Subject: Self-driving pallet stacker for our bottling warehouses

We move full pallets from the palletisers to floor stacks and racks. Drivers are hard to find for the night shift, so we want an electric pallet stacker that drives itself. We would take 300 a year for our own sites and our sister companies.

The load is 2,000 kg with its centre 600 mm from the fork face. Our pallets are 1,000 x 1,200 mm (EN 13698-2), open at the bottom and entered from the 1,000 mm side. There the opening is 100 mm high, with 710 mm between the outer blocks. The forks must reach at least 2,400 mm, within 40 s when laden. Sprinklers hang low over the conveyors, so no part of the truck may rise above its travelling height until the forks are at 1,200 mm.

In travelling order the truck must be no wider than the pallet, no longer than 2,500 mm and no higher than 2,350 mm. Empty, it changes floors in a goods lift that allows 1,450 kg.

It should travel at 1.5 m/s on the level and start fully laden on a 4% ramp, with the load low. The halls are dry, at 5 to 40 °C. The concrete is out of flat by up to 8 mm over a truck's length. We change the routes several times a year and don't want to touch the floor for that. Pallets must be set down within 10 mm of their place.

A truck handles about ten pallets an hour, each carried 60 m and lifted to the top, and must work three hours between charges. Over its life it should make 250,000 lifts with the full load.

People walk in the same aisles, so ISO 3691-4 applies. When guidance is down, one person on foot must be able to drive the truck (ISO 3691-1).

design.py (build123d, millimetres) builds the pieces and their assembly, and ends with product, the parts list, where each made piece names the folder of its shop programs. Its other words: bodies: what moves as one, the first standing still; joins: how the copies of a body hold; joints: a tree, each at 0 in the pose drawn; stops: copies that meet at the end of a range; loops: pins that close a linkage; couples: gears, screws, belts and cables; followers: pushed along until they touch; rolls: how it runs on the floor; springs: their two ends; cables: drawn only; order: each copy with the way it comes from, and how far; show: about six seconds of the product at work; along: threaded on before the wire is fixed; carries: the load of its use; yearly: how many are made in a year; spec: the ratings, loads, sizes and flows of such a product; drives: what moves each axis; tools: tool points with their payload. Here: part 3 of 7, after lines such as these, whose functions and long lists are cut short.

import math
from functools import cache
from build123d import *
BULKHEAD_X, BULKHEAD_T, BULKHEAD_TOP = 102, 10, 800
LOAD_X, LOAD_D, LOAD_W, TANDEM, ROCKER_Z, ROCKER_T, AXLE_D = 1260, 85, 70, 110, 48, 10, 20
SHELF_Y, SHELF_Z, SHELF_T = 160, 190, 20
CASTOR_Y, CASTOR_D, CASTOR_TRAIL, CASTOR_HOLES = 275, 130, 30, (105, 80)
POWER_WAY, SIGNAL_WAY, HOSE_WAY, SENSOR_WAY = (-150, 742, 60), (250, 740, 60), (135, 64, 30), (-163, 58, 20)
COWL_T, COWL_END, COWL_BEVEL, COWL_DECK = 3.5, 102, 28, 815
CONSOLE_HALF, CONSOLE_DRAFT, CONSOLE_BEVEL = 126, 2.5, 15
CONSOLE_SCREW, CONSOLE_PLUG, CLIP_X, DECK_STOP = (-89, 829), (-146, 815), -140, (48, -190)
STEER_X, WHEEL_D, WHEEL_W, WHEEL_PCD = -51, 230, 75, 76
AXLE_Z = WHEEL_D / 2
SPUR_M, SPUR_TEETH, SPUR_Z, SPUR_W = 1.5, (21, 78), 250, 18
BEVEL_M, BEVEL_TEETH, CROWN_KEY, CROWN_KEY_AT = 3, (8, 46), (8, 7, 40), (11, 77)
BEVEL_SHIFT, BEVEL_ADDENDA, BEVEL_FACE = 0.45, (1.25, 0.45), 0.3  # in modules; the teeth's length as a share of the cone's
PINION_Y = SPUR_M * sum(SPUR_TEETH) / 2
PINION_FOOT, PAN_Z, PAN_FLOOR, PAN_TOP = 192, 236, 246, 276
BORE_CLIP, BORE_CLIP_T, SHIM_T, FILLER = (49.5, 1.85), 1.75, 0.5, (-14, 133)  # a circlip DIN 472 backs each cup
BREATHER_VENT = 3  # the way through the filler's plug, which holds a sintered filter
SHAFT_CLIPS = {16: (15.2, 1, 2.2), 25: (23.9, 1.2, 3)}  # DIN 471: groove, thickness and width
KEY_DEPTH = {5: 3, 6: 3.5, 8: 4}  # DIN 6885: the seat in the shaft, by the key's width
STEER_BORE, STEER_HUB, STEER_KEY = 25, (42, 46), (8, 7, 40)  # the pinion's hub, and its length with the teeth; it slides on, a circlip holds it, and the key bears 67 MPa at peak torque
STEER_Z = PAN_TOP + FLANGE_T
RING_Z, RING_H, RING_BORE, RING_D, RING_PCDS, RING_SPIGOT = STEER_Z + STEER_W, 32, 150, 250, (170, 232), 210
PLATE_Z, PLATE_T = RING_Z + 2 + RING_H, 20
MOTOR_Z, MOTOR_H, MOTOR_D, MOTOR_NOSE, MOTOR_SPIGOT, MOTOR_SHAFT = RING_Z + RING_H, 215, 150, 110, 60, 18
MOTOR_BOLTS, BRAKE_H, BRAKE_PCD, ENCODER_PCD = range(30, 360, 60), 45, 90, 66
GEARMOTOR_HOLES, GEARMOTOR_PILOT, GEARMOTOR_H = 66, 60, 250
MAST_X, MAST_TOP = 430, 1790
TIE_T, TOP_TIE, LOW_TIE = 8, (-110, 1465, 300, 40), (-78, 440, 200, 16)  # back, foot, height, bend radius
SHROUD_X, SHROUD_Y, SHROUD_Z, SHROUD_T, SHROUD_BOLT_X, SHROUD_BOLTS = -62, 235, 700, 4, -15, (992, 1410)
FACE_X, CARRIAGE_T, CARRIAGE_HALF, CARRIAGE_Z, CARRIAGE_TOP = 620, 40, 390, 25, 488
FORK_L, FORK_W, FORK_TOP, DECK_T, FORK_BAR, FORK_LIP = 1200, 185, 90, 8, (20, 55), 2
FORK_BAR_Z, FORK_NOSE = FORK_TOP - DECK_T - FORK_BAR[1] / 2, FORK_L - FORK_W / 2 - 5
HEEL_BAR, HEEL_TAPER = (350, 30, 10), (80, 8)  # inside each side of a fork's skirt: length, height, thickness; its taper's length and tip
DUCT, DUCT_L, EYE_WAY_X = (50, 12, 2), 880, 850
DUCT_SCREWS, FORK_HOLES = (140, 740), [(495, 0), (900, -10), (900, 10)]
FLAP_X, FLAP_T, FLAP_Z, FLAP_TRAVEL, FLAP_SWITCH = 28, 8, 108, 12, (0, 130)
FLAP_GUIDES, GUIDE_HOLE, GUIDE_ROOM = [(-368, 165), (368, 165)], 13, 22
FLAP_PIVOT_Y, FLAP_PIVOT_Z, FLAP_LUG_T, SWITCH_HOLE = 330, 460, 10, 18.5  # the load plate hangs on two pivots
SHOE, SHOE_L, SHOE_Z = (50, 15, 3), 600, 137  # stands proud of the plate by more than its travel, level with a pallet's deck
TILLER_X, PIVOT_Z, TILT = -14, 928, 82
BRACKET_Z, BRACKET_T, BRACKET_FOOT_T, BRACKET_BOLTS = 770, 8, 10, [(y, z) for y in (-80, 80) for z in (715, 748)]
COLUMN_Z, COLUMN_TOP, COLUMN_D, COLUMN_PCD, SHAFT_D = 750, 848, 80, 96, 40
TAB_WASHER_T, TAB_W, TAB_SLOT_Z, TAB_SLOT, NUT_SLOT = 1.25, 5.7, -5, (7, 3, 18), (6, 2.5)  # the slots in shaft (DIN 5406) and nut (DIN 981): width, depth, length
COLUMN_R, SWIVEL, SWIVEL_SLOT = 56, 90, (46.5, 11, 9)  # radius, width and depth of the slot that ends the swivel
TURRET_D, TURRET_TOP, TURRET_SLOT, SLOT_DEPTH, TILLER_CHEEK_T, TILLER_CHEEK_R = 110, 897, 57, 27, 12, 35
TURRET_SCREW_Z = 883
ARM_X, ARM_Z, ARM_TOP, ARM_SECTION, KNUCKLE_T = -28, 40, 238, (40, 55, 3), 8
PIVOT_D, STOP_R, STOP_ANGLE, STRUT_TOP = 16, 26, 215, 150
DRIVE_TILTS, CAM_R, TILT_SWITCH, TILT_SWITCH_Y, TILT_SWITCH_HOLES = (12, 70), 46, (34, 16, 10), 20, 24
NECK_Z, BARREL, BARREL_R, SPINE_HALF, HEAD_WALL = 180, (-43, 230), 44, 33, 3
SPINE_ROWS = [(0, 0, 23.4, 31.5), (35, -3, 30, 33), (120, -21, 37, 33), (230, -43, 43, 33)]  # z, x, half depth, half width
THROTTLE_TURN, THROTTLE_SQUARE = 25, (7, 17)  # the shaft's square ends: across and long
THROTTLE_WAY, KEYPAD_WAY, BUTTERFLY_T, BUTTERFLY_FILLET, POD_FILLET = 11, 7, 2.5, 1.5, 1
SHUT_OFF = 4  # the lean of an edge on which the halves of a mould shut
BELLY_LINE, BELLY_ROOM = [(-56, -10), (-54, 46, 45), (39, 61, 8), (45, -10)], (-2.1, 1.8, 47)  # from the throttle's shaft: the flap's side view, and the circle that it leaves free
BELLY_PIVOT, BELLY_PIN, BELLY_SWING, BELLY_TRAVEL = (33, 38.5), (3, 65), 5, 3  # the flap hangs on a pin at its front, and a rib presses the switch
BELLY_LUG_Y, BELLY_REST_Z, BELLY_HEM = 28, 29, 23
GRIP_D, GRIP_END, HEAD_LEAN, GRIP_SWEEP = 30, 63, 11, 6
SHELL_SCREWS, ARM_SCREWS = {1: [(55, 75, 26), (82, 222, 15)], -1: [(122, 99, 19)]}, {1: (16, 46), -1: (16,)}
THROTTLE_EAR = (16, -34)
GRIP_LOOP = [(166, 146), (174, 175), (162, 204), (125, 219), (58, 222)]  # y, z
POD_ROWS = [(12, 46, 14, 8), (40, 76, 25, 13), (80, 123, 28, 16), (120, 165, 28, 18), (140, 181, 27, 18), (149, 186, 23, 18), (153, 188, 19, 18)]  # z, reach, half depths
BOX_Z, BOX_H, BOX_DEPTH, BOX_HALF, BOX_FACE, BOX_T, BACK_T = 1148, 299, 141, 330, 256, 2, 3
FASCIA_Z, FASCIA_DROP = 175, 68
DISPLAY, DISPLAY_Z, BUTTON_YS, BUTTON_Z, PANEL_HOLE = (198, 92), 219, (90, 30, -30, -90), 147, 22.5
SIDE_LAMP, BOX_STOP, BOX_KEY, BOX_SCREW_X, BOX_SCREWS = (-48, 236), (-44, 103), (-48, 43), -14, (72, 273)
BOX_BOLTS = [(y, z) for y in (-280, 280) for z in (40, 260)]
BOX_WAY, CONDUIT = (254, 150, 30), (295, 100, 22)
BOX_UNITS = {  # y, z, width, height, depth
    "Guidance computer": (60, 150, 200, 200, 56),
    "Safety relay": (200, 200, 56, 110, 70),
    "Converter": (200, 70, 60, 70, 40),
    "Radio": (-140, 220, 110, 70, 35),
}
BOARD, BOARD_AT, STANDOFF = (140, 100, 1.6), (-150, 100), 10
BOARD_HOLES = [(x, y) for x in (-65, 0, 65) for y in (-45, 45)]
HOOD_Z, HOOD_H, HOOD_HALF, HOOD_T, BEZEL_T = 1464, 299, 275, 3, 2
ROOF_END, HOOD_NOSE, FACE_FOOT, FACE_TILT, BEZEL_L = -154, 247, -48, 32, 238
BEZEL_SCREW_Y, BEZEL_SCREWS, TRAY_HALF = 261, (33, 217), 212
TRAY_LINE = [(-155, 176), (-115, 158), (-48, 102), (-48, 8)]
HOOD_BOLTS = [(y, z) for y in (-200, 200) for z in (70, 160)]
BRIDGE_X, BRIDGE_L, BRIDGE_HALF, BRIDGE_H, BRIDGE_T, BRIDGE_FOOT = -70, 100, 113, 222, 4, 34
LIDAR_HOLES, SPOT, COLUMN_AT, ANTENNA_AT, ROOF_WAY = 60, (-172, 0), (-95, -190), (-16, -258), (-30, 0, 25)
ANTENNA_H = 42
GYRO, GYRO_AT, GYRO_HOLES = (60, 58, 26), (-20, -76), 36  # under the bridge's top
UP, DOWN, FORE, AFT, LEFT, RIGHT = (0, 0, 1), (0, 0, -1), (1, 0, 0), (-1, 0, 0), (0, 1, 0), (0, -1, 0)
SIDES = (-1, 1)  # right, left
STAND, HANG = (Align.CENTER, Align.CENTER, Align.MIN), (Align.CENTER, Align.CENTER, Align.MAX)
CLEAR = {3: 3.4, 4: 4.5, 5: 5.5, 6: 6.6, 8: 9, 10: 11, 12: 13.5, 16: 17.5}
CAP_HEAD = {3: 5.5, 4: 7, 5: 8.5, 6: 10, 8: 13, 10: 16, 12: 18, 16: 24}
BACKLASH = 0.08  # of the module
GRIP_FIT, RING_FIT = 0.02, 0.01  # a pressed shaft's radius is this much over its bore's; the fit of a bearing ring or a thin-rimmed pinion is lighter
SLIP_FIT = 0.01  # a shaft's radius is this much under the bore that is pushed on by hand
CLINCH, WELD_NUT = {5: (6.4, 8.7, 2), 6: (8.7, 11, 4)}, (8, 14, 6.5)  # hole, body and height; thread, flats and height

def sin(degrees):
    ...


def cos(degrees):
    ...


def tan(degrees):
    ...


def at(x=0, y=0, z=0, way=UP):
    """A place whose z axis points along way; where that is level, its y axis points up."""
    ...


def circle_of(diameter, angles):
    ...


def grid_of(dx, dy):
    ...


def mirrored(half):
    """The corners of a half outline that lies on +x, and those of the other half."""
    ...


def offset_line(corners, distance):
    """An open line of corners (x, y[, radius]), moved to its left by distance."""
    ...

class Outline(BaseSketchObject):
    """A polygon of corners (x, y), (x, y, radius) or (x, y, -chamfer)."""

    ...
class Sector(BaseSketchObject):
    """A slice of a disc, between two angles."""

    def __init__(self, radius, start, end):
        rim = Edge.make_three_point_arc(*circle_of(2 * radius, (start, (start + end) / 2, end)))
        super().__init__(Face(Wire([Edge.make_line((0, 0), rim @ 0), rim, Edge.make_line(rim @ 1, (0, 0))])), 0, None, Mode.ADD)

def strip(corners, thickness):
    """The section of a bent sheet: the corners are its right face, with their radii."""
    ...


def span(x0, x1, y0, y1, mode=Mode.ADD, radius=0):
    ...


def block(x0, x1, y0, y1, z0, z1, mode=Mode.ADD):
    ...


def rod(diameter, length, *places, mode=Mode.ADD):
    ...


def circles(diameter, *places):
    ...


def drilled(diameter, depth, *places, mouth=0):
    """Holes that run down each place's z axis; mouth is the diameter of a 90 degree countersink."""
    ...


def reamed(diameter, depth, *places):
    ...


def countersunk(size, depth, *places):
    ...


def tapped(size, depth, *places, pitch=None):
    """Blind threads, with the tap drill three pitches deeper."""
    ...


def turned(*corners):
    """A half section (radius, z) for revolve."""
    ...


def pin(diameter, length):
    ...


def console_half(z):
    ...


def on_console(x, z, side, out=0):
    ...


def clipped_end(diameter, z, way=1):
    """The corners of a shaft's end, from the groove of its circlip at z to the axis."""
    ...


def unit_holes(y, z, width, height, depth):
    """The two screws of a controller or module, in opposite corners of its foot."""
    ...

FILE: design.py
def make_fork_skirt():  # flat bar bent round the fork's tip
    outer, centre = FORK_W / 2 - FORK_LIP, FORK_NOSE
    with BuildPart() as skirt:
        with BuildSketch():
            for radius, mode in ((outer, Mode.ADD), (outer - FORK_BAR[0], Mode.SUBTRACT)):
                Outline((0, -radius), (centre + radius, -radius, radius), (centre + radius, radius, radius), (0, radius), mode=mode)
        extrude(amount=FORK_BAR[1] / 2, both=True)
        drilled(18, FORK_BAR[0] + 2, at(centre + outer, 0, 0, FORE))
        drilled(SENSOR_WAY[2], FORK_BAR[0], at(EYE_WAY_X, outer, 0, LEFT))
        tapped(5, 10, *[at(x, outer, 0, LEFT) for x in DUCT_SCREWS])
        drilled(6, FORK_BAR[0], *[at(x, -outer, z, RIGHT) for x, z in FORK_HOLES])
    return skirt.part


def make_heel_bar():  # doubles the skirt's lower edge where the load bends the fork most; its taper ends the seam where the stress is low
    length, height, thickness = HEEL_BAR
    with BuildPart() as bar:
        with BuildSketch():
            Outline((0, 0), (length - HEEL_TAPER[0], 0, 100), (length, height - HEEL_TAPER[1], 3), (length, height, 3), (0, height))
        extrude(amount=thickness)
    return bar.part


def light_channel(width, height, wall):
    with BuildSketch() as section:
        span(-width / 2, width / 2, 0, height)
        span(wall - width / 2, width / 2 - wall, wall, height + 1, Mode.SUBTRACT)
    return section.sketch


def make_fork_duct():  # covers the photo-eye's lead; z runs along it
    with BuildPart() as duct:
        extrude(light_channel(*DUCT), DUCT_L)
        drilled(CLEAR[5], DUCT[2], *[at(0, 0, z, RIGHT) for z in DUCT_SCREWS])
    return duct.part


def make_load_plate():
    with BuildPart() as plate:
        with BuildSketch():
            half = CARRIAGE_HALF - 3
            Outline(*mirrored([(half, FLAP_Z, 10), (half, CARRIAGE_TOP + 10, 60)]))
            circles(8, *FLAP_GUIDES)
            span(-165, 165, 170, 420, Mode.SUBTRACT, 30)
        extrude(amount=FLAP_T)
    return plate.part


def make_plate_shoe():  # a pallet meets it before a flush load meets the plate's hinge; z runs along it
    with BuildPart() as shoe:
        extrude(light_channel(*SHOE), SHOE_L)
    return shoe.part


def make_plate_lug():  # about the load plate's pivot, on the carriage
    with BuildPart() as lug:
        with BuildSketch():
            Outline((-FLAP_X / 2, -20), (11, -11, 10), (11, 11, 10), (-FLAP_X / 2, 20))
            circles(8)
        extrude(amount=FLAP_LUG_T)
    return lug.part


def make_plate_ear():  # about the pivot, on the load plate's back
    with BuildPart() as ear:
        with BuildSketch():
            Outline((FLAP_X / 2, -20), (FLAP_X / 2, 20), (-11, 11, 10), (-11, -11, 10))
            circles(10.2)
        extrude(amount=FLAP_T)
    return ear.part


def make_plate_spring():
    with BuildPart() as spring:
        rod(16, FLAP_X)
        drilled(14, FLAP_X, (0, 0, FLAP_X))
    return spring.part


# ================================================================ tiller
def make_tiller_bracket():
    half = console_half(BRACKET_Z) - COWL_T / cos(CONSOLE_DRAFT)
    top = CONSOLE_SCREW[1] + 14
    lean = (top - BRACKET_Z) * tan(CONSOLE_DRAFT)
    with BuildPart() as bracket:
        with BuildSketch(Plane.YZ.offset(-110)):
            strip([(lean - half, top), (-half, BRACKET_Z, 2 * BRACKET_T + 4), (half, BRACKET_Z, 2 * BRACKET_T + 4), (half - lean, top)], BRACKET_T)
        extrude(amount=110 + BULKHEAD_X - BRACKET_FOOT_T)
        for side in SIDES:
            with BuildSketch(Plane((0, side * (half - lean), top), FORE, (0, -cos(CONSOLE_DRAFT), -side * sin(CONSOLE_DRAFT)))):
                Outline((-60, 5), (100, 5), (100, -25), (-30, -25))
            extrude(amount=2 * BRACKET_T, both=True, mode=Mode.SUBTRACT)
        with BuildSketch(Plane.XY.offset(BRACKET_Z)):
            with Locations((TILLER_X, 0)):
                Circle((COLUMN_D + 0.4) / 2)
                with Locations(*circle_of(COLUMN_PCD, (45, 135, 225, 315))):
                    Circle(CLEAR[8] / 2)
                with Locations((-66, 0)):
                    Circle(CLEAR[5] / 2)
        extrude(amount=BRACKET_T, mode=Mode.SUBTRACT)
        drilled(8, BRACKET_T, *[on_console(*CONSOLE_SCREW, s, -COWL_T) for s in SIDES])
    return bracket.part


def make_bracket_foot():
    with BuildPart() as foot:
        with BuildSketch():
            span(-110, 110, 700, BULKHEAD_TOP - 2, radius=5)
            circles(CLEAR[10], *BRACKET_BOLTS)
        extrude(amount=BRACKET_FOOT_T)
    return foot.part


def swivel_reach():
    """How far the slot's ends lie from its middle; it is 1 wider than the turret's pin."""
    return SWIVEL - math.degrees(0.5 / SWIVEL_SLOT[0])


def make_tiller_column():  # from its lower end
    seat, height, r = BRACKET_Z + BRACKET_T - COLUMN_Z, COLUMN_TOP - COLUMN_Z, COLUMN_D / 2
    with BuildPart() as column:
        revolve(turned((34, 0, -0.5), (r, 0, -1), (r, seat), (COLUMN_R, seat, -0.5), (COLUMN_R, height, -0.5), (34, height, -0.5),
                       (34, height - 15), (30, height - 15), (30, 15), (34, 15)), Axis.Z)
        tapped(8, 14, *[at(x, y, seat, DOWN) for x, y in circle_of(COLUMN_PCD, (45, 135, 225, 315))])
        with BuildSketch(Plane.XY.offset(height)):
            with BuildLine(mode=Mode.PRIVATE):
                way = CenterArc((0, 0), SWIVEL_SLOT[0], -swivel_reach(), 2 * swivel_reach())
            SlotArc(way, SWIVEL_SLOT[1])
        extrude(amount=-SWIVEL_SLOT[2], mode=Mode.SUBTRACT)
    return column.part


def make_turret():  # from its underside
    height, r, end = TURRET_TOP - COLUMN_TOP - 2, SHAFT_D / 2, COLUMN_Z - COLUMN_TOP - 2
    with BuildPart() as turret:
        revolve(turned((10, end - 41, -1), (17.5, end - 41, -1), (17.5, end - 11), (r, end - 11, -1.2), (r, -2), (24, -2), (24, 0), (TURRET_D / 2, 0, -1),
                       (TURRET_D / 2, height, -2), (10, height)), Axis.Z)
        block(-60, 60, -TURRET_SLOT / 2, TURRET_SLOT / 2, height - SLOT_DEPTH, height, Mode.SUBTRACT)
        with Locations((r - TAB_SLOT[1], 0, end + TAB_SLOT_Z)):
            add(key(*TAB_SLOT), mode=Mode.SUBTRACT)
        reamed(10, 14, at(SWIVEL_SLOT[0], 0, 0, DOWN))
        tapped(3, 7, *[(x, y, height - SLOT_DEPTH) for x, y in grid_of(TILT_SWITCH_HOLES, 2 * TILT_SWITCH_Y)])
        tapped(5, 10, *[at(0, s * TURRET_D / 2, height - TURRET_TOP + TURRET_SCREW_Z, (0, s, 0)) for s in SIDES])
    return turret.part


def stop_at(angle=STOP_ANGLE):
    return STOP_R * cos(angle), STOP_R * sin(angle)


def make_tiller_cheek():
    r, foot = TILLER_CHEEK_R, TURRET_TOP - PIVOT_Z
    with BuildPart() as cheek:
        with BuildSketch():
            Outline((-r, foot), (r, foot), (r, r, r), (-r, r, r))
            circles(PIVOT_D)
            circles(10, stop_at())
        extrude(amount=TILLER_CHEEK_T)
    return cheek.part


def pivot_cap_body(wall):
    r, foot = TILLER_CHEEK_R - 1 - wall, TURRET_TOP - PIVOT_Z + 1 + wall
    with BuildPart() as body:
        with BuildSketch():
            Outline((-r, foot, 4 - wall), (r, foot, 4 - wall), (r, r, r), (-r, r, r))
        extrude(amount=6 - wall, taper=2)
        fillet(body.edges().group_by(Axis.Z)[-1], 3 - wall)
    return body.part


def make_pivot_cap():
    with BuildPart() as cap:
        add(pivot_cap_body(0))
        add(pivot_cap_body(2.2), mode=Mode.SUBTRACT)
        Cone(6, 8, 4, align=STAND)
        cored(2.5, 4, *[(s * stop_at()[0], stop_at()[1], 0) for s in SIDES])  # keeps the tilt pin in
        countersunk(6, 6, (0, 0, 6))
    return cap.part


def make_pivot_pin():
    length = TURRET_SLOT + 2 * TILLER_CHEEK_T
    with BuildPart() as part:
        add(pin(PIVOT_D - 0.05, length))
        tapped(6, 14, (0, 0, length), at(way=DOWN))
    return part.part


def make_tilt_pin():  # ends the tilt both ways and carries the gas spring
    return pin(9.95, TURRET_SLOT + 2 * TILLER_CHEEK_T)


def make_knuckle():
    back, front = ARM_X - ARM_SECTION[0] / 2, ARM_X + ARM_SECTION[0] / 2
    beyond = math.degrees(0.225 / STOP_R)  # the slot is wider than the pin
    with BuildPart() as knuckle:
        with BuildSketch():
            Circle(38)
            Sector(CAM_R, 270 - DRIVE_TILTS[1], 270 - DRIVE_TILTS[0])
            Outline((-32, -17), (0, 0), (front, ARM_Z), (back, ARM_Z), (back, 15, 40))
            with BuildLine(mode=Mode.PRIVATE):
                way = CenterArc((0, 0), STOP_R, STOP_ANGLE - TILT + beyond, TILT - 2 * beyond)
            SlotArc(way, 10.4, mode=Mode.SUBTRACT)
        extrude(amount=KNUCKLE_T)
        drilled(PIVOT_D + 4, KNUCKLE_T, (0, 0, KNUCKLE_T))
    return knuckle.part


def make_tiller_arm():  # from its lower end
    depth, width, wall = ARM_SECTION
    with BuildPart() as arm:
        with BuildSketch():
            RectangleRounded(depth, width, 2 * wall)
            RectangleRounded(depth - 2 * wall, width - 2 * wall, wall, mode=Mode.SUBTRACT)
        extrude(amount=ARM_TOP - ARM_Z)
        drilled(8, width, at(0, width / 2, STRUT_TOP - ARM_Z, LEFT))
        drilled(CLEAR[5], wall, *[at(way * depth / 2, 0, NECK_Z + z - ARM_Z, (way, 0, 0)) for way, heights in ARM_SCREWS.items() for z in heights])
    return arm.part


def make_nut_plate():  # welded into the arm's top for the head's screws
    with BuildPart() as plate:
        with BuildSketch():
            span(-9, 9, ARM_SCREWS[1][0] - 10, ARM_TOP - NECK_Z)
            circles(5, *[(0, z) for z in ARM_SCREWS[1]])
        extrude(amount=-6)
    return plate.part


def parting_x(y, z):
    """Where the head's two shells meet: they lean back, and the grips are swept back further."""
    return BARREL[0] + max(0, BARREL[1] - z) * tan(HEAD_LEAN) - max(0, abs(y) - SPINE_HALF) * tan(GRIP_SWEEP)


def eased(hollow, seam, wall, chosen):
    """A shell's hollow with its chosen edges rounded by half the wall, before and behind the seam."""
    with BuildPart() as both:
        for keep in (Keep.TOP, Keep.BOTTOM):
            with BuildPart():
                add(hollow)
                split(bisect_by=Plane.YZ.offset(seam), keep=keep)
                fillet([e for e in edges() if abs(e.center().X - seam) > 0.5 and chosen(e)], wall / 2)
    return both.part


def spine(wall):
    """The head's middle as a solid, from the neck up, smaller all round by wall."""
    x, z = BARREL
    with BuildPart() as body:
        for level, middle, depth, width in [*SPINE_ROWS, (z + 50, *SPINE_ROWS[-1][1:])]:
            half = [(width - wall - 0.7, middle + depth - wall, 8 - wall), (width - wall, parting_x(0, level)), (width - wall - 0.7, middle - depth + wall, 8 - wall)]
            with BuildSketch(Plane.XY.offset(level)):
                Outline(*[(x, y, *r) for y, x, *r in mirrored(half)])
        loft(ruled=True)
        with BuildSketch(Plane.XZ):
            x, r = BARREL[0], BARREL_R - wall
            seam, rise = parting_x(0, 0), 60 * tan(SHUT_OFF)  # the neck's end leans to both sides of the seam
            Outline((seam - 60, rise - wall), (seam, 0.05 - wall), (seam + 60, rise - wall), (seam + 60, z - 40 - wall), (x + r, z - 30 - wall, HEAD_WALL / 2 + wall),
                    (x + r, z + r, r), (x - r, z + r, r), (x - r - 0.01, 0))
        extrude(amount=SPINE_HALF + 5, both=True, mode=Mode.INTERSECT)
    return eased(body.part, x, wall, lambda e: e.center().Z > z + r / 2 and abs(e.center().Y) > 20) if wall else body.part


def grip(wall):
    """The left pod with its loop as a solid, smaller all round by wall."""
    foot, top, end = POD_ROWS[0][0] + wall, POD_ROWS[-1][0] - wall, GRIP_END + wall
    with BuildPart() as body:
        for z, reach, root, tip in POD_ROWS:
            reach, root, tip = reach - 1.2 * wall, root - wall, tip - wall
            with BuildSketch(Plane.XY.offset(z)):
                Outline(*mirrored([(root, 20), (tip, reach - 0.6, 0.8 * tip), (0, reach)]))
        loft()
        with BuildSketch(Plane.XZ):
            Outline(*mirrored([(0, foot + 0.1), (40, foot + 1.1), (40, top - 1.1), (0, top - 0.1)]))
        extrude(amount=200, both=True, mode=Mode.INTERSECT)
        if wall:
            add(eased(body.part, 0, wall, lambda e: e.center().Z > top - 2 and e.center().Y > 21), mode=Mode.REPLACE)
        with BuildPart(mode=Mode.PRIVATE) as loop:
            with BuildLine() as path:
                Spline(*[(0, y, z) for y, z in GRIP_LOOP])
            with BuildSketch(Plane(path.line @ 0, z_dir=path.line % 0)):
                Circle(GRIP_D / 2 - wall)
            sweep()
            with BuildSketch():
                Outline(*mirrored([(0, end), (20, end + 0.7), (20, 250)]))
            extrude(amount=300, mode=Mode.INTERSECT)
        add(loop.part)
    lean, back = tan(HEAD_LEAN), tan(GRIP_SWEEP)
    return body.part.transform_geometry(Matrix([[1, -back, -lean, parting_x(0, 0) + SPINE_HALF * back], [0, 1, 0, 0], [0, 0, 1, 0]]))


@cache
def head_body(wall):
    with BuildPart() as head:
        add(grip(wall))
        mirror(about=Plane.XZ)
        add(spine(wall))
    return head.part


def head_side(way):
    """All that lies in front of the shells' seam (1) or behind it (-1)."""
    with BuildPart() as side:
        for y in (-250, -SPINE_HALF, SPINE_HALF, 250):
            with BuildSketch(Plane.XZ.offset(-y)):
                Outline(*[(parting_x(y, z), z) for z in (-30, BARREL[1], 310)], (way * 150, 310), (way * 150, -30))
        loft(ruled=True)
    return side.part


def shell_screws(way):
    """Where the screws' heads bear in the front shell (1) or the rear shell (-1)."""
    return [at(parting_x(y, z) + way * HEAD_WALL, s * y, z, (way, 0, 0)) for y, z, _ in SHELL_SCREWS[way] for s in SIDES]


def arm_screws(way):
    return [at(way * (ARM_SECTION[0] / 2 + HEAD_WALL), 0, z, (way, 0, 0)) for z in ARM_SCREWS[way]]


def throttle_screws():
    return [at(BARREL[0] + 21, s * THROTTLE_EAR[0], BARREL[1] + THROTTLE_EAR[1], AFT) for s in SIDES]


def cored(diameter, length, *places, mode=Mode.ADD):
    """Bosses or their pins, with 1 degree of draft, up each place's z axis."""
    with Locations(*places):
        Cone(diameter / 2, diameter / 2 + length * tan(1), length, align=STAND, mode=mode)


def belly_lugs():
    """On the barrel's front: two lugs for the flap's pin, and a sill on which the flap's front wall rests."""
    (x, z), ((x0, z0, _), (x1, z1)) = BELLY_PIVOT, offset_line(BELLY_LINE, -HEAD_WALL)[-2:]
    wall_x = x0 + (x1 - x0) * (BELLY_REST_Z - z0) / (z1 - z0)
    with BuildPart() as lugs:
        with BuildSketch(Plane.YZ.offset(BARREL[0] + 8)), Locations(*[(s * BELLY_LUG_Y, BARREL[1] + z) for s in SIDES]):
            Rectangle(3.6, 8.8)
        extrude(amount=x - 4, taper=0.7)
        fillet(lugs.edges().filter_by(Axis.Y).group_by(Axis.X)[-1], 3.9)
        with BuildSketch(Plane.YZ.offset(BARREL[0] + wall_x - 10)), Locations((0, BARREL[1] + BELLY_REST_Z - 1.5)):
            Rectangle(30, 3.2)
        extrude(amount=10, taper=0.7)
    return lugs.part


@cache
def shell_skin(way):
    with BuildPart() as skin:
        add(head_body(0) & head_side(way))
        if way > 0:  # the pods' roots
            roots = [e for e in skin.edges() if abs(abs(e.center().Y) - SPINE_HALF) < 1 and SPINE_ROWS[2][0] + 5 < e.center().Z < POD_ROWS[-1][0]]
            fillet([e for e in roots if e.center().X > parting_x(0, e.center().Z) + 5], POD_FILLET)
        cored(8.8, 40, *shell_screws(way), mode=Mode.SUBTRACT)
        cored(10.4, 20, *arm_screws(way), mode=Mode.SUBTRACT)
        if way > 0:
            add(belly_lugs())
    return skin.part


def head_openings():
    """For the throttle's shaft and the belly switch."""
    x, z = BARREL
    drilled(THROTTLE_WAY, 2 * SPINE_HALF + 2, at(x, SPINE_HALF + 1, z, LEFT))
    drilled(16, 12, (x, 0, z + BARREL_R + 2))


def keypad_place(out=0):
    """On the head's front, which faces up when the tiller is lowered."""
    (z0, x0, d0, _), (z1, x1, d1, _) = SPINE_ROWS[2:]
    way = Vector(z1 - z0, 0, x0 + d0 - x1 - d1).normalized()
    return at(*(Vector((x0 + d0 + x1 + d1) / 2, 0, (z0 + z1) / 2) + way * out), way)


@cache
def shell_moulding(way):
    """The front (1) or rear (-1) shell from the neck, with the seats of its own screws and the bosses for the other shell's."""
    feet = [place * Rot(180, 0, 0) for place in shell_screws(-way)]
    ears = [place * Pos(0, 0, -4) * Rot(180, 0, 0) for place in throttle_screws()]
    with BuildPart(mode=Mode.PRIVATE) as room:
        add(head_body(HEAD_WALL))
        cored(13.6, 45, *[place * Pos(0, 0, -6) for place in shell_screws(way)], mode=Mode.SUBTRACT)
        cored(15, 20, *[place * Pos(0, 0, -HEAD_WALL) for place in arm_screws(way)], mode=Mode.SUBTRACT)
        cored(8, 40, *feet, mode=Mode.SUBTRACT)
        if way > 0:
            cored(8, 30, *ears, mode=Mode.SUBTRACT)
    with BuildPart() as shell:
        add(shell_skin(way))
        add(room.part, mode=Mode.SUBTRACT)
        head_openings()
        drilled(4.6, 6, *shell_screws(way))
        drilled(CLEAR[5], HEAD_WALL, *arm_screws(way))
        for foot, depth in zip(feet, [depth for *_, depth in SHELL_SCREWS[-way] for _ in SIDES]):
            with Locations(foot):
                Cone(1.8, 1.8 - depth * tan(0.6), depth, align=STAND, mode=Mode.SUBTRACT)
        if way > 0:
            with Locations(*ears):
                Cone(1.8, 1.6, 20, align=STAND, mode=Mode.SUBTRACT)
    return shell.part


def make_front_shell():
    with BuildPart() as shell:
        add(shell_moulding(1))
        drilled(KEYPAD_WAY, 8, at(*keypad_place(2).position, FORE))
        drilled(BELLY_PIN[0], 2 * SPINE_HALF, at(BARREL[0] + BELLY_PIVOT[0], SPINE_HALF, BARREL[1] + BELLY_PIVOT[1], LEFT))
    return shell.part


def make_rear_shell():
    return shell_moulding(-1)


def butterfly_body(wall):
    with BuildPart() as paddle:
        for z, r, tip in ((0, 40, 83), (12, 39, 82), (27 - wall, 24 + wall, 74 + wall / 2)):
            half = offset_line([(0, r), (r, r, 0.99 * r), (r, -r / 2, r), (0, -tip, 18), (-r, -r / 2)], -1.2 * wall)[1:-1]
            with BuildSketch(Plane.XY.offset(z)):
                Outline(*half[:2], (0, *half[2][1:]), *[(-x, *rest) for x, *rest in half[1::-1]])
        loft(ruled=True)
    return paddle.part


def butterfly_skin():
    with BuildPart() as skin:
        add(butterfly_body(0))
        cored(8.4, 10, (0, 0, THROTTLE_SQUARE[1] + HEAD_WALL), mode=Mode.SUBTRACT)  # for the screw's head
    return skin.part


def make_butterfly():  # about the throttle's shaft; the same on both sides
    across, length = THROTTLE_SQUARE
    with BuildPart(mode=Mode.PRIVATE) as room:
        add(butterfly_body(BUTTERFLY_T))
        cored(12.5, 27, (0, 0, 0), mode=Mode.SUBTRACT)
        fillet([e for e in room.edges() if abs((e @ 0).Z - (e @ 1).Z) < 0.01 and e.center().Z > 1], BUTTERFLY_FILLET)
    with BuildPart() as paddle:
        add(butterfly_skin())
        add(room.part, mode=Mode.SUBTRACT)
        with BuildSketch(Plane.XY.offset(length)):  # a screw draws the socket's floor on the shaft's end
            Rectangle(across + 0.05, across + 0.05)
        extrude(amount=-length, taper=-0.55, mode=Mode.SUBTRACT)
        drilled(CLEAR[4], HEAD_WALL, (0, 0, length + HEAD_WALL))
    return paddle.part


def belly_body(wall):
    half = SPINE_HALF + 1 - wall
    with BuildPart() as body:
        with BuildSketch(Plane.XZ):
            Outline(*offset_line(BELLY_LINE, -wall))
        extrude(amount=half + 5, both=True)
        with BuildSketch(Plane.YZ):
            Outline(*mirrored([(half, -20), (half - 1.6, 70)]))
        extrude(amount=70, both=True, mode=Mode.INTERSECT)
        fillet([e for e in body.edges() if abs(e.center().Y) > half - 3 and e.center().Z > -5], 4.5 - wall)
    return body.part


def belly_room():
    """The side view of what the flap leaves free for the head's barrel, at rest and pressed."""
    with BuildSketch(Plane.XZ) as room:
        with Locations(BELLY_ROOM[:2]):
            Circle(BELLY_ROOM[2])
            Rectangle(BELLY_ROOM[2], 10, rotation=-SHUT_OFF, align=(Align.MAX, Align.MAX))  # the rear edge runs out at a lean
        span(-100, 100, -50, 0)
        span(0, 100, 0, BELLY_HEM)
    return room.sketch


@cache
def belly_moulding():
    with BuildPart() as button:
        add(belly_body(0))
        add(belly_body(HEAD_WALL), mode=Mode.SUBTRACT)
        extrude(belly_room(), 50, both=True, mode=Mode.SUBTRACT)
        with BuildSketch(Plane.XY.offset(BARREL_R + BELLY_TRAVEL)):  # the rib presses the switch, and then lands on the barrel
            Rectangle(2, 50)
        extrude(amount=6, taper=-0.7)
    return button.part


def make_belly_button():  # about the throttle's shaft
    with BuildPart() as button:
        add(belly_moulding())
        drilled(BELLY_PIN[0] + 0.2, 2 * SPINE_HALF + 2, at(BELLY_PIVOT[0], SPINE_HALF + 1, BELLY_PIVOT[1], LEFT))
    return button.part


# ================================================================ control box
def box_line(inset=0, end=0):
    corner = -BOX_DEPTH + BOX_HALF - BOX_FACE
    half = [(end, BOX_HALF), (corner, BOX_HALF, 2 * BOX_T), (-BOX_DEPTH, BOX_FACE, 2 * BOX_T)]
    return offset_line(half + [(x, -y, *r) for x, y, *r in reversed(half)], inset)


def panel_holes(out, depth):
    """What box shell and fascia share: the holes of display, buttons, side lamps and top screws."""
    for side in SIDES:
        drilled(PANEL_HOLE, depth, at(SIDE_LAMP[0], side * (BOX_HALF + out), SIDE_LAMP[1], (0, side, 0)))
        drilled(CLEAR[5], depth, at(BOX_SCREW_X, side * (BOX_HALF + out), BOX_SCREWS[1], (0, side, 0)))
    with Locations(at(-BOX_DEPTH - out, 0, DISPLAY_Z, AFT)):
        with Locations((0, 0, -depth / 2)):
            Box(DISPLAY[0] - 32, DISPLAY[1] - 16, depth, mode=Mode.SUBTRACT)
        drilled(CLEAR[4], depth, *[(s * (DISPLAY[0] / 2 - 7), 0, 0) for s in SIDES])
    drilled(PANEL_HOLE, depth, *[at(-BOX_DEPTH - out, y, BUTTON_Z, AFT) for y in BUTTON_YS])


def make_box_shell():
    with BuildPart() as shell:
        with BuildSketch():
            strip(box_line(), BOX_T)
        extrude(amount=BOX_H)
        panel_holes(0, BOX_T)
        drilled(CLEAR[5], BOX_T, *[at(BOX_SCREW_X, s * BOX_HALF, BOX_SCREWS[0], (0, s, 0)) for s in SIDES])
        drilled(PANEL_HOLE, BOX_T, *[at(x, -BOX_HALF, z, RIGHT) for x, z in (BOX_STOP, BOX_KEY)])
    return shell.part


def make_fascia():
    edge = BOX_FACE - 4
    with BuildPart() as fascia:
        with BuildSketch(Plane.XY.offset(FASCIA_Z)):
            strip(box_line(-BOX_T), BOX_T)
        extrude(amount=BOX_H - FASCIA_Z)
        with BuildSketch(Plane.YZ.offset(-BOX_DEPTH - BOX_T)):
            Outline(*mirrored([(edge - 62, FASCIA_Z - FASCIA_DROP, 4), (edge, FASCIA_Z)]))
        extrude(amount=BOX_T)
        panel_holes(BOX_T, BOX_T)
    return fascia.part


def make_box_floor():
    with BuildPart() as floor:
        with BuildSketch():
            Outline(*box_line(BOX_T))
        extrude(amount=BOX_T)
    return floor.part


def make_box_roof():
    with BuildPart() as roof:
        add(make_box_floor())
        drilled(CONDUIT[2], BOX_T, (CONDUIT[0] - MAST_X - SHROUD_X, CONDUIT[1], BOX_T))
    return roof.part


def board_holes():
    return [(BOARD_AT[0] + y, BOARD_AT[1] + z) for y, z in BOARD_HOLES]


def make_box_back():
    half = BOX_HALF - BOX_T
    with BuildPart() as back:
        with BuildSketch(Plane.XY.offset(BOX_T + 1)):
            strip([(-24, -half), (0, -half, 2 * BACK_T), (0, half, 2 * BACK_T), (-24, half)], BACK_T)
        extrude(amount=BOX_H - 2 * BOX_T - 2)
        face = lambda holes: [at(-BACK_T, y, z, AFT) for y, z in holes]
        drilled(CLEAR[6], BACK_T, *face(BOX_BOLTS))
        drilled(CLINCH[5][0], BACK_T, *face([hole for unit in BOX_UNITS.values() for hole in unit_holes(*unit)]))
        drilled(3, BACK_T, *face(board_holes()))
        drilled(BOX_WAY[2], BACK_T, *face([BOX_WAY[:2]]))
        drilled(CLINCH[5][0], BACK_T, *[at(BOX_SCREW_X, s * half, z, (0, s, 0)) for s in SIDES for z in BOX_SCREWS])
    return back.part


def make_io_board():  # inputs, lamp outputs and the CAN link
    with BuildPart() as board:
        with BuildSketch():
            Rectangle(*BOARD[:2])
            circles(3.2, *BOARD_HOLES)
        extrude(amount=BOARD[2])
    return board.part


# ================================================================ hood and lidar bridge
def on_face(along, y=0, out=0):
    """A place on the hood's tilted face, along from its foot, with its z axis pointing out."""
    way = Vector(-cos(FACE_TILT), 0, -sin(FACE_TILT))
    return at(*(Vector(FACE_FOOT - along * sin(FACE_TILT), y, along * cos(FACE_TILT)) + way * out), way)


def face_point(along, out=0):
    point = on_face(along, out=out).position
    return point.X, point.Z


def roof_line():
    return [(0, HOOD_H), (ROOF_END, HOOD_H, 2 * HOOD_T), (*face_point(HOOD_NOSE / cos(FACE_TILT)), 15), face_point(BEZEL_L + 1)]


def on_brow(x, y, out=0):
    """A place on the slope between the hood's roof and its nose."""
    (x0, z0, _), (x1, z1, _) = roof_line()[1:3]
    way = Vector(z1 - z0, 0, x0 - x1).normalized()
    return at(*(Vector(x, y, z0 + (x - x0) * (z1 - z0) / (x1 - x0)) + way * out), way)


def bridge_bolts():
    return [(BRIDGE_X + x, y) for x, y in grid_of(BRIDGE_L - 30, 2 * (BRIDGE_HALF + BRIDGE_FOOT - 11))]


def make_hood_roof():
    with BuildPart() as roof:
        with BuildSketch(Plane.XZ):
            strip(roof_line(), HOOD_T)
        extrude(amount=HOOD_HALF - HOOD_T, both=True)
        drilled(CLINCH[6][0], HOOD_T, *[(x, y, HOOD_H) for x, y in bridge_bolts()])
        drilled(PANEL_HOLE, HOOD_T, (*COLUMN_AT, HOOD_H))
        drilled(ROOF_WAY[2], HOOD_T, (*ROOF_WAY[:2], HOOD_H))
        drilled(CLINCH[5][0], HOOD_T, (*ANTENNA_AT, HOOD_H))
        drilled(CLEAR[6], HOOD_T, on_brow(*SPOT))
    return roof.part


def make_hood_side():
    with BuildPart() as side:
        with BuildSketch():
            Outline(*roof_line()[:-1], (FACE_FOOT, 0), (0, 0))
        extrude(amount=HOOD_T)
    return side.part


def make_hood_back():
    with BuildPart() as back:
        with BuildSketch(Plane.XZ):
            strip([(FACE_FOOT + 4, 0), (0, 0, 2 * HOOD_T), (0, HOOD_H - HOOD_T)], HOOD_T)
        extrude(amount=HOOD_HALF - HOOD_T, both=True)
        drilled(CLEAR[8], HOOD_T, *[at(-HOOD_T, y, z, AFT) for y, z in HOOD_BOLTS])
        drilled(CONDUIT[2], HOOD_T, (CONDUIT[0] - MAST_X - TOP_TIE[0], CONDUIT[1], HOOD_T))
    return back.part


def make_bezel_rail():
    with BuildPart() as rail:
        with BuildSketch():
            span(-11, 11, 12, BEZEL_L - 4)
            circles(6, *[(0, along) for along in BEZEL_SCREWS])
        extrude(amount=6)
    return rail.part


def make_bezel():  # y runs up the hood's face
    top = TRAY_LINE[0][1] / cos(FACE_TILT)
    with BuildPart() as bezel:
        with BuildSketch():
            span(HOOD_T + 0.5 - HOOD_HALF, HOOD_HALF - HOOD_T - 0.5, 0, BEZEL_L)
            span(-TRAY_HALF, TRAY_HALF, 14, top - 3, Mode.SUBTRACT)
            circles(CLEAR[6], *[(s * BEZEL_SCREW_Y, along) for s in SIDES for along in BEZEL_SCREWS])
        extrude(amount=-BEZEL_T)
    return bezel.part


def tray_line():
    """The recess behind the bezel: brow, screen wall and apron."""
    top = TRAY_LINE[0][1] / cos(FACE_TILT)
    return [face_point(top - 3, -BEZEL_T - 0.3), (*TRAY_LINE[1], 3), (*TRAY_LINE[2], 3), (TRAY_LINE[2][0], TRAY_LINE[3][1])]


def on_screen(y=0, out=0):
    (x0, z0), (x1, z1) = TRAY_LINE[1:3]
    way = Vector(z1 - z0, 0, x0 - x1).normalized()
    return at(*(Vector((x0 + x1) / 2, y, (z0 + z1) / 2) + way * out), way)


def make_screen_tray():
    with BuildPart() as tray:
        with BuildSketch(Plane.XZ):
            strip(tray_line(), BEZEL_T)
        extrude(amount=TRAY_HALF, both=True)
        with Locations(on_screen()):
            Box(340, 66, 6, mode=Mode.SUBTRACT)
        drilled(CLEAR[4], BEZEL_T, *[on_screen(s * 182) for s in SIDES])
    return tray.part


def make_tray_cheek():
    line = offset_line(tray_line(), BEZEL_T)
    foot = face_point(14, -BEZEL_T)
    with BuildPart() as cheek:
        with BuildSketch():
            Outline(face_point(TRAY_LINE[0][1] / cos(FACE_TILT), -BEZEL_T), *line[1:-1], (line[-1][0], foot[1]), foot)
        extrude(amount=BEZEL_T)
    return cheek.part

def make_lidar_bridge():
    half = [(BRIDGE_HALF + BRIDGE_FOOT, BRIDGE_T), (BRIDGE_HALF, BRIDGE_T, BRIDGE_T), (BRIDGE_HALF, BRIDGE_H, 2 * BRIDGE_T)]
    with BuildPart() as bridge:
        with BuildSketch(Plane.YZ):
            strip(mirrored(half), BRIDGE_T)
        extrude(amount=BRIDGE_L / 2, both=True)
        drilled(CLEAR[6], BRIDGE_T, *[(x - BRIDGE_X, y, BRIDGE_T) for x, y in bridge_bolts()])
        drilled(CLEAR[5], BRIDGE_T, *[(x, y, BRIDGE_H) for x, y in grid_of(LIDAR_HOLES, LIDAR_HOLES)])
        drilled(CLEAR[5], BRIDGE_T, *[(GYRO_AT[0] + s * GYRO_HOLES / 2, GYRO_AT[1], BRIDGE_H) for s in SIDES])
    return bridge.part


def make_antenna_bracket():  # a Z: its foot is screwed to the roof, the antenna stands on its shelf
    with BuildPart() as bracket:
        with BuildSketch(Plane.YZ):
            strip([(-10, 0), (16, 0, 4), (16, ANTENNA_H - 2, 2), (54, ANTENNA_H - 2)], 2)
        extrude(amount=13, both=True)
        drilled(CLEAR[5], 2, (0, 0, 2))
        drilled(12.3, 2, (0, 38, ANTENNA_H))
    return bracket.part


# ================================================================ bought parts, modelled simply
def hexagon(flats, height, z=0, mode=Mode.ADD):
    with BuildSketch(Plane.XY.offset(z)) as section:
        RegularPolygon(flats / 2, 6, major_radius=False)
    extrude(section.sketch, height, mode=mode)


def shank(size, length):
    return [(0, -length), (size / 2, -length, -0.5), (size / 2, 0)]


@cache
def cap_screw(size, length):
    with BuildPart() as screw:
        revolve(turned(*shank(size, length), (CAP_HEAD[size] / 2, 0), (CAP_HEAD[size] / 2, size, -size / 10), (0, size)), Axis.Z)
        hexagon(round(size * 0.8), size * 0.55, size * 0.45, Mode.SUBTRACT)
    return screw.part


@cache
def button_screw(size, length):
    radius, height = {4: 3.8, 5: 4.75, 6: 5.25, 8: 7}[size], 0.55 * size
    with BuildPart() as screw:
        revolve(turned(*shank(size, length), (radius, 0), (radius, height * 0.55, height * 0.7), (radius * 0.45, height), (0, height)), Axis.Z)
        hexagon(round(size * 0.62), height * 0.7, height * 0.3, Mode.SUBTRACT)
    return screw.part


@cache
def sunk_screw(size, length):
    with BuildPart() as screw:
        revolve(turned(*shank(size, length)[:2], (size / 2, -0.62 * size), (1.12 * size, 0), (0, 0)), Axis.Z)
        hexagon(round(size * 0.62), size * 0.4, -size * 0.4, Mode.SUBTRACT)
    return screw.part


@cache
def set_screw(size, length):
    with BuildPart() as screw:
        revolve(turned(*shank(size, length), (0, 0)), Axis.Z)
        hexagon(size / 2, 0.48 * size, -0.48 * size, Mode.SUBTRACT)
    return screw.part


@cache
def tapping_screw(size, length):
    with BuildPart() as screw:
        revolve(turned((0, -length), (0.3, -length), (size / 2, 0.8 * size - length), (size / 2, 0), (0.95 * size, 0), (0.95 * size, 0.75 * size, size / 3), (0, 0.75 * size)), Axis.Z)
    return screw.part


@cache
def shoulder_screw(diameter, length, size, thread):
    with BuildPart() as screw:
        revolve(turned(*shank(size, length + thread)[:2], (size / 2, -length), (diameter / 2 - 0.02, -length), (diameter / 2 - 0.02, 0), (0.8 * diameter, 0),
                       (0.8 * diameter, 0.7 * diameter, -0.5), (0, 0.7 * diameter)), Axis.Z)
        hexagon(diameter / 2, 3, 0.7 * diameter - 3, Mode.SUBTRACT)
    return screw.part


@cache
def hex_bolt(size, length):
    with BuildPart() as bolt:
        revolve(turned(*shank(size, length), (0, 0)), Axis.Z)
        hexagon(1.5 * size, 0.625 * size)
    return bolt.part


@cache
def nut(size, flats, height):
    with BuildPart() as part:
        hexagon(flats, height)
        drilled(size, height, (0, 0, height))
    return part.part


@cache
def rivet(diameter, grip):
    radius, height = 0.875 * diameter, 0.6 * diameter
    with BuildPart() as part:
        revolve(turned((0, -grip - height), (radius, -grip - height, height - 0.1), (radius, -grip), (diameter / 2, -grip), (diameter / 2, 0), (radius, 0),
                       (radius, height, height - 0.1), (0, height)), Axis.Z)
    return part.part


@cache
def lock_nut():
    with BuildPart() as part:
        hexagon(24, 14.8)
        rod(22, 19.6)
        drilled(16, 19.6, (0, 0, 19.6))
    return part.part


@cache
def sleeve(outer, inner, length):
    with BuildPart() as part:
        rod(outer, length)
        if inner:
            drilled(inner, length, (0, 0, length))
    return part.part


@cache
def circlip(outer, inner, thickness, taper=0):
    """It narrows toward its gap by twice taper."""
    with BuildPart() as clip:
        rod(outer, thickness, (taper, 0, 0))
        drilled(inner, thickness, (0, 0, thickness))
        block(-outer, 0, -inner / 10, inner / 10, 0, thickness, Mode.SUBTRACT)
    return clip.part


def shaft_clip(diameter):
    groove, thickness, width = SHAFT_CLIPS[diameter]
    return circlip(groove + 1.6 * width, groove, thickness, 0.2 * width)


def clinch_nut(size):
    hole, body, height = CLINCH[size]
    return revolved((size / 2, -0.9), (hole / 2, -0.9), (hole / 2, 0), (body / 2, 0), (body / 2, height), (size / 2, height))


def o_ring(bore, cord):
    with BuildPart() as part:
        Torus((bore + cord) / 2, cord / 2)
    return part.part


def inner_ring(bore, outside, width):
    return sleeve(bore + 0.32 * (outside - bore), bore, width)


def outer_ring(bore, outside, width):
    return sleeve(outside, bore + 0.32 * (outside - bore) + 0.6, width)


def bearing_cone(bore, outside, width, cone, cup):  # with its rollers, from its back face
    r = outside / 2
    return revolved((bore / 2, 0), (r - 7.5, 0), (r - 3, width - cup), (r - 5.5, cone), (bore / 2, cone))


def bearing_cup(bore, outside, width, cone, cup):
    r = outside / 2
    return revolved((r - 2.7, width - cup), (r, width - cup), (r, width), (r - 5.5, width))


@cache
def key(width, height, length):  # lies along z, on x = 0
    with BuildPart() as part:
        with BuildSketch(Plane.YZ):
            SlotOverall(length, width, rotation=90)
        extrude(amount=height)
    return part.part


def key_seat(diameter, width, length, z):
    with Locations((diameter / 2 - KEY_DEPTH[width], 0, z)):
        add(key(width, width, length), mode=Mode.SUBTRACT)


@cache
def revolved(*corners):
    with BuildPart() as part:
        revolve(turned(*corners), Axis.Z)
    return part.part


def tyre(diameter, core, width):
    return revolved((core / 2, -width / 2), (diameter / 2, -width / 2, width / 12), (diameter / 2, width / 2, width / 12), (core / 2, width / 2))


def make_load_wheel_hub():
    w, seat = LOAD_W / 2, 23.5 - RING_FIT  # for 6204 bearings
    return revolved((seat, -w), (32, -w), (32, w), (seat, w), (seat, w - 14), (20, w - 14), (20, 14 - w), (seat, 14 - w))


def make_drive_wheel_hub():  # z runs along the axle, as y does in the drive unit
    w = WHEEL_W / 2
    with BuildPart() as hub:
        revolve(turned((25, -18), (84, -18, 5), (86, -w), (95, -w), (95, w), (86, w), (84, -6, 5), (25, -6)), Axis.Z)
        drilled(CLEAR[10], 12, *[(x, y, -6) for x, y in circle_of(WHEEL_PCD, range(0, 360, 72))])
    return hub.part


def make_castor_plate():  # hangs from z = 0
    with BuildPart() as plate:
        with BuildSketch():
            RectangleRounded(CASTOR_HOLES[0] + 28, CASTOR_HOLES[1] + 28, 12)
            circles(CLEAR[10], *grid_of(*CASTOR_HOLES))
        extrude(amount=-12)
        revolve(turned((0, -12), (42, -12), (42, -22), (20, -22), (20, -32), (26, -32), (26, -36), (0, -36)), Axis.Z)
    return plate.part


def make_castor_fork():  # from the floor
    top = SHELF_Z - 22.1
    with BuildPart() as fork:
        with BuildSketch(Plane.XZ):
            Outline((-42, top - 18), (-42, top - 40, 10), (CASTOR_TRAIL - 12, CASTOR_D / 2 - 18, 12), (CASTOR_TRAIL + 22, CASTOR_D / 2 - 12, 12), (42, top - 18))
        extrude(amount=36, both=True)
        block(-100, 100, -29, 29, 0, top - 28, Mode.SUBTRACT)
        revolve(turned((0, top - 20), (46, top - 20), (46, top), (20.1, top), (20.1, top - 9.8), (26.1, top - 9.8), (26.1, top - 14), (0, top - 14)), Axis.Z)
        rod(20, 76, at(CASTOR_TRAIL, 38, CASTOR_D / 2, RIGHT))
    return fork.part


def make_castor_wheel():
    return revolved((10.05, -28.8), (18, -28.8), (18, -27.5), (CASTOR_D / 2, -27.5, 8), (CASTOR_D / 2, 27.5, 8), (18, 27.5), (18, 28.8), (10.05, 28.8))


def pitch_cone(k):
    """The half angle of the bevel pinion's (0) or the crown wheel's (1) pitch cone, and the cone's length."""
    return math.degrees(math.atan2(BEVEL_TEETH[k], BEVEL_TEETH[1 - k])), BEVEL_M * math.hypot(*BEVEL_TEETH) / 2


def tooth_tips(k, apex):
    """The toe and the heel of a bevel gear's tip cone, as (radius, z)."""
    (cone, length), height = pitch_cone(k), BEVEL_ADDENDA[k] * BEVEL_M
    return [(share * (length * sin(cone) + height * cos(cone)), apex + share * (length * cos(cone) - height * sin(cone))) for share in (1 - BEVEL_FACE, 1)]


def tooth_gap(k):
    """One gap of a bevel gear, on +x, with the apex at the origin; its flanks are spherical involutes."""
    cone, length = pitch_cone(k)
    base = math.degrees(math.asin(sin(cone) * cos(20)))
    root, tip = [cone + math.degrees(math.atan(height * BEVEL_M / length)) for height in (-BEVEL_ADDENDA[1 - k] - 0.2, BEVEL_ADDENDA[k] + 0.1)]
    half = (math.pi / 2 + SIDES[k] * 2 * BEVEL_SHIFT * tan(20) + BACKLASH / 2) / BEVEL_TEETH[k]

    def unrolled(polar):
        return math.acos(cos(polar) / cos(base)) / sin(base) - math.acos(tan(base) / tan(polar)) if polar > base else 0

    def corner(polar, side, reach):
        turn = side * math.degrees(half + unrolled(polar) - unrolled(cone))
        ray = Vector(sin(polar) * cos(turn), sin(polar) * sin(turn), cos(polar)).rotate(Axis.Y, -cone)
        return reach * ray.X / ray.Z, reach * ray.Y / ray.Z

    start = max(root, base)
    with BuildPart() as gap:
        for reach in (0.6 * length, 1.05 * length):
            with BuildSketch(Plane(Rot(0, cone, 0) * Pos(0, 0, reach))):
                with BuildLine():
                    flanks = [[corner(start + (tip - start) * share, side, reach) for share in (0, 0.1, 0.3, 0.6, 1)] for side in SIDES]
                    for flank in flanks:
                        Spline(*flank)
                    Polyline(flanks[0][-1], corner(tip + 2, 0, reach), flanks[1][-1])
                    Polyline(flanks[0][0], *[corner(root, side, reach) for side in SIDES if root < start], flanks[1][0])
                make_face()
        loft(ruled=True)
    return gap.part


def make_breather_plug():  # closes the oil filler and vents the gear case; it lies flush, under the home switch
    with BuildPart() as plug:
        add(set_screw(10, 10))
        drilled(BREATHER_VENT, 10, (0, 0, 0))
    return plug.part


def make_bevel_pinion():  # from the floor; the spiral teeth of the pair are drawn straight
    (toe, heel), shoulder, top = tooth_tips(0, AXLE_Z), PINION_FOOT - SHIM_T, SPUR_Z + SPUR_W
    with BuildPart() as shaft:
        revolve(turned((0, toe[1]), toe, heel, (13.5, shoulder - 3), (13.5, shoulder), (10 + RING_FIT, shoulder), (10 + RING_FIT, SPUR_Z - 1, -0.4), (9 + GRIP_FIT, SPUR_Z - 1),
                       (9 + GRIP_FIT, top - 0.5), (8.5, top - 0.5), (8.5, top + 6.5, -0.5), (0, top + 6.5)), Axis.Z)
        with Locations((0, 0, AXLE_Z)), PolarLocations(0, BEVEL_TEETH[0], 180 / BEVEL_TEETH[0]):
            add(tooth_gap(0), mode=Mode.SUBTRACT)
        key_seat(18, 6, 16, SPUR_Z + SPUR_W / 2)
    return shaft.part


def make_crown_wheel():  # z runs along the axle
    toe, heel = tooth_tips(1, PINION_Y)
    with BuildPart() as crown:
        revolve(turned((15, 55), (24, 55), (24, 87), (toe[0] - 1, 87), toe, heel, (heel[0], 97), (16.7, 97), (16.7, 99), (15, 99)), Axis.Z)
        with Locations((0, 0, PINION_Y)), PolarLocations(0, BEVEL_TEETH[1], 270):
            add(tooth_gap(1), mode=Mode.SUBTRACT)
        block(0, 18.3, -4, 4, 55, 97, Mode.SUBTRACT)
    return crown.part


def make_traction_stator():  # from the floor
    top = MOTOR_Z + MOTOR_H
    with BuildPart() as motor:
        revolve(turned((20, PAN_TOP + 2), (MOTOR_SPIGOT / 2 - 0.03, PAN_TOP + 2, -1), (MOTOR_SPIGOT / 2 - 0.03, STEER_Z + 0.5), (MOTOR_NOSE / 2 - 0.05, STEER_Z + 0.5, -1), (MOTOR_NOSE / 2 - 0.05, RING_Z + 0.5),
                       (RING_BORE / 2 - 0.05, RING_Z + 0.5, -1), (RING_BORE / 2 - 0.05, MOTOR_Z), (94, MOTOR_Z), (94, MOTOR_Z + 14), (MOTOR_D / 2, MOTOR_Z + 14),
                       (MOTOR_D / 2, top, 6), (12.55, top), (12.55, top - 25), (42, top - 25), (42, MOTOR_Z), (12.55, MOTOR_Z), (12.55, PAN_TOP + 9), (20, PAN_TOP + 9)), Axis.Z)
        block(-MOTOR_D / 2 - 14, -MOTOR_D / 2 + 10, -30, 30, top - 60, top - 10)  # terminal box
        drilled(CLEAR[8], 14, *[(x, y, MOTOR_Z + 14) for x, y in circle_of(RING_PCDS[0], MOTOR_BOLTS)])
        drilled(5, 12, *[(x, y, top) for x, y in circle_of(BRAKE_PCD, (0, 120, 240))])
    return motor.part


def make_traction_rotor():
    top, shoulder = MOTOR_Z + MOTOR_H, SPUR_Z + SPUR_W
    with BuildPart() as rotor:
        revolve(turned(*clipped_end(16, SPUR_Z, -1)[::-1], (8 + RING_FIT, SPUR_Z), (8 + RING_FIT, shoulder), (12.5, shoulder, -1), (12.5, MOTOR_Z + 0.1), (16, MOTOR_Z + 0.1),
                       (16, MOTOR_Z + 25), (41.5, MOTOR_Z + 25), (41.5, top - 50), (16, top - 50), (16, top - 25.1), (12.5, top - 25.1), (12.5, top + 2),
                       (MOTOR_SHAFT / 2, top + 2), (MOTOR_SHAFT / 2, top + BRAKE_H + 35, -1), (0, top + BRAKE_H + 35)), Axis.Z)
        key_seat(16, 5, 14, SPUR_Z + SPUR_W / 2)
        key_seat(MOTOR_SHAFT, 6, 12, top + 8.1)
    return rotor.part


def make_brake_disc():
    with BuildPart() as disc:
        add(sleeve(74, MOTOR_SHAFT + 0.04, 12))
        block(0, MOTOR_SHAFT / 2 + 2.8, -3, 3, 0, 12, Mode.SUBTRACT)
    return disc.part


def make_brake_magnet():
    with BuildPart() as brake:
        revolve(turned((38, 0), (55, 0), (55, BRAKE_H, 2), (12, BRAKE_H), (12, 14.3), (38, 14.3)), Axis.Z)
        drilled(CLEAR[5], BRAKE_H, *[(x, y, BRAKE_H) for x, y in circle_of(BRAKE_PCD, (0, 120, 240))])
        drilled(4, 10, *[(x, y, BRAKE_H) for x, y in circle_of(ENCODER_PCD, (90, 270))])
    return brake.part


def make_encoder_case():
    with BuildPart() as case:
        revolve(turned((14.1, 0), (38, 0), (38, 4), (28, 4), (28, 24, 2), (14.1, 24)), Axis.Z)
        drilled(CLEAR[4], 4, *[(x, y, 4) for x, y in circle_of(ENCODER_PCD, (90, 270))])
    return case.part


def collar_screw(outside, bore, length):
    """The set screw of a sensor's hollow shaft."""
    return at(outside / 2, 0, length - 5, FORE)


def hollow_shaft(outside, bore, length):
    with BuildPart() as hub:
        add(sleeve(outside, bore + 0.04, length))
        drilled(4, 6, collar_screw(outside, bore, length))
    return hub.part


def make_slewing_inner():
    with BuildPart() as part:
        revolve(turned((RING_BORE / 2, 0), (99.7, 0), (99.7, 11), (105, 17), (99.7, 23), (99.7, RING_H), (RING_BORE / 2, RING_H)), Axis.Z)
        drilled(CLEAR[8], RING_H, *[(x, y, RING_H) for x, y in circle_of(RING_PCDS[0], MOTOR_BOLTS)])
    return part.part


def make_slewing_outer():
    with BuildPart() as part:
        revolve(turned((100, 2), (RING_D / 2, 2), (RING_D / 2, RING_H + 2), (RING_SPIGOT / 2 - 0.03, RING_H + 2), (RING_SPIGOT / 2 - 0.03, RING_H + 6, -0.5),
                       (100, RING_H + 6), (100, 22.8), (105.1, 17), (100, 11.2)), Axis.Z)
        drilled(8, 20, *[(x, y, RING_H + 2) for x, y in circle_of(RING_PCDS[1], range(0, 360, 60))])
    return part.part


def make_gearmotor_case():
    with BuildPart() as case:
        with BuildSketch():
            RectangleRounded(84, 84, 8)
            circles(CLEAR[6], *grid_of(GEARMOTOR_HOLES, GEARMOTOR_HOLES))
        extrude(amount=10)
        revolve(turned((0, -10), (GEARMOTOR_PILOT / 2 - 0.02, -10, -1), (GEARMOTOR_PILOT / 2 - 0.02, 5), (40, 5), (40, 95), (38, 95), (38, 220, 3), (28, 220), (28, GEARMOTOR_H, 3), (0, GEARMOTOR_H)), Axis.Z)
        revolve(turned((0, -10), (15.05, -10), (15.05, 20), (20.1, 20), (20.1, 30.1), (0, 30.1)), Axis.Z, mode=Mode.SUBTRACT)
    return case.part


def make_gearmotor_output():
    end, seat, length = STEER_Z - PLATE_Z - PLATE_T, STEER_BORE / 2 - SLIP_FIT, STEER_HUB[1]
    with BuildPart() as shaft:
        revolve(turned(*clipped_end(STEER_BORE, end, -1)[::-1], (seat, end), (seat, end + length), (15, end + length), (15, 20.1), (20, 20.1), (20, 30), (0, 30)), Axis.Z)
        key_seat(STEER_BORE, STEER_KEY[0], STEER_KEY[2], end + length / 2)
    return shaft.part
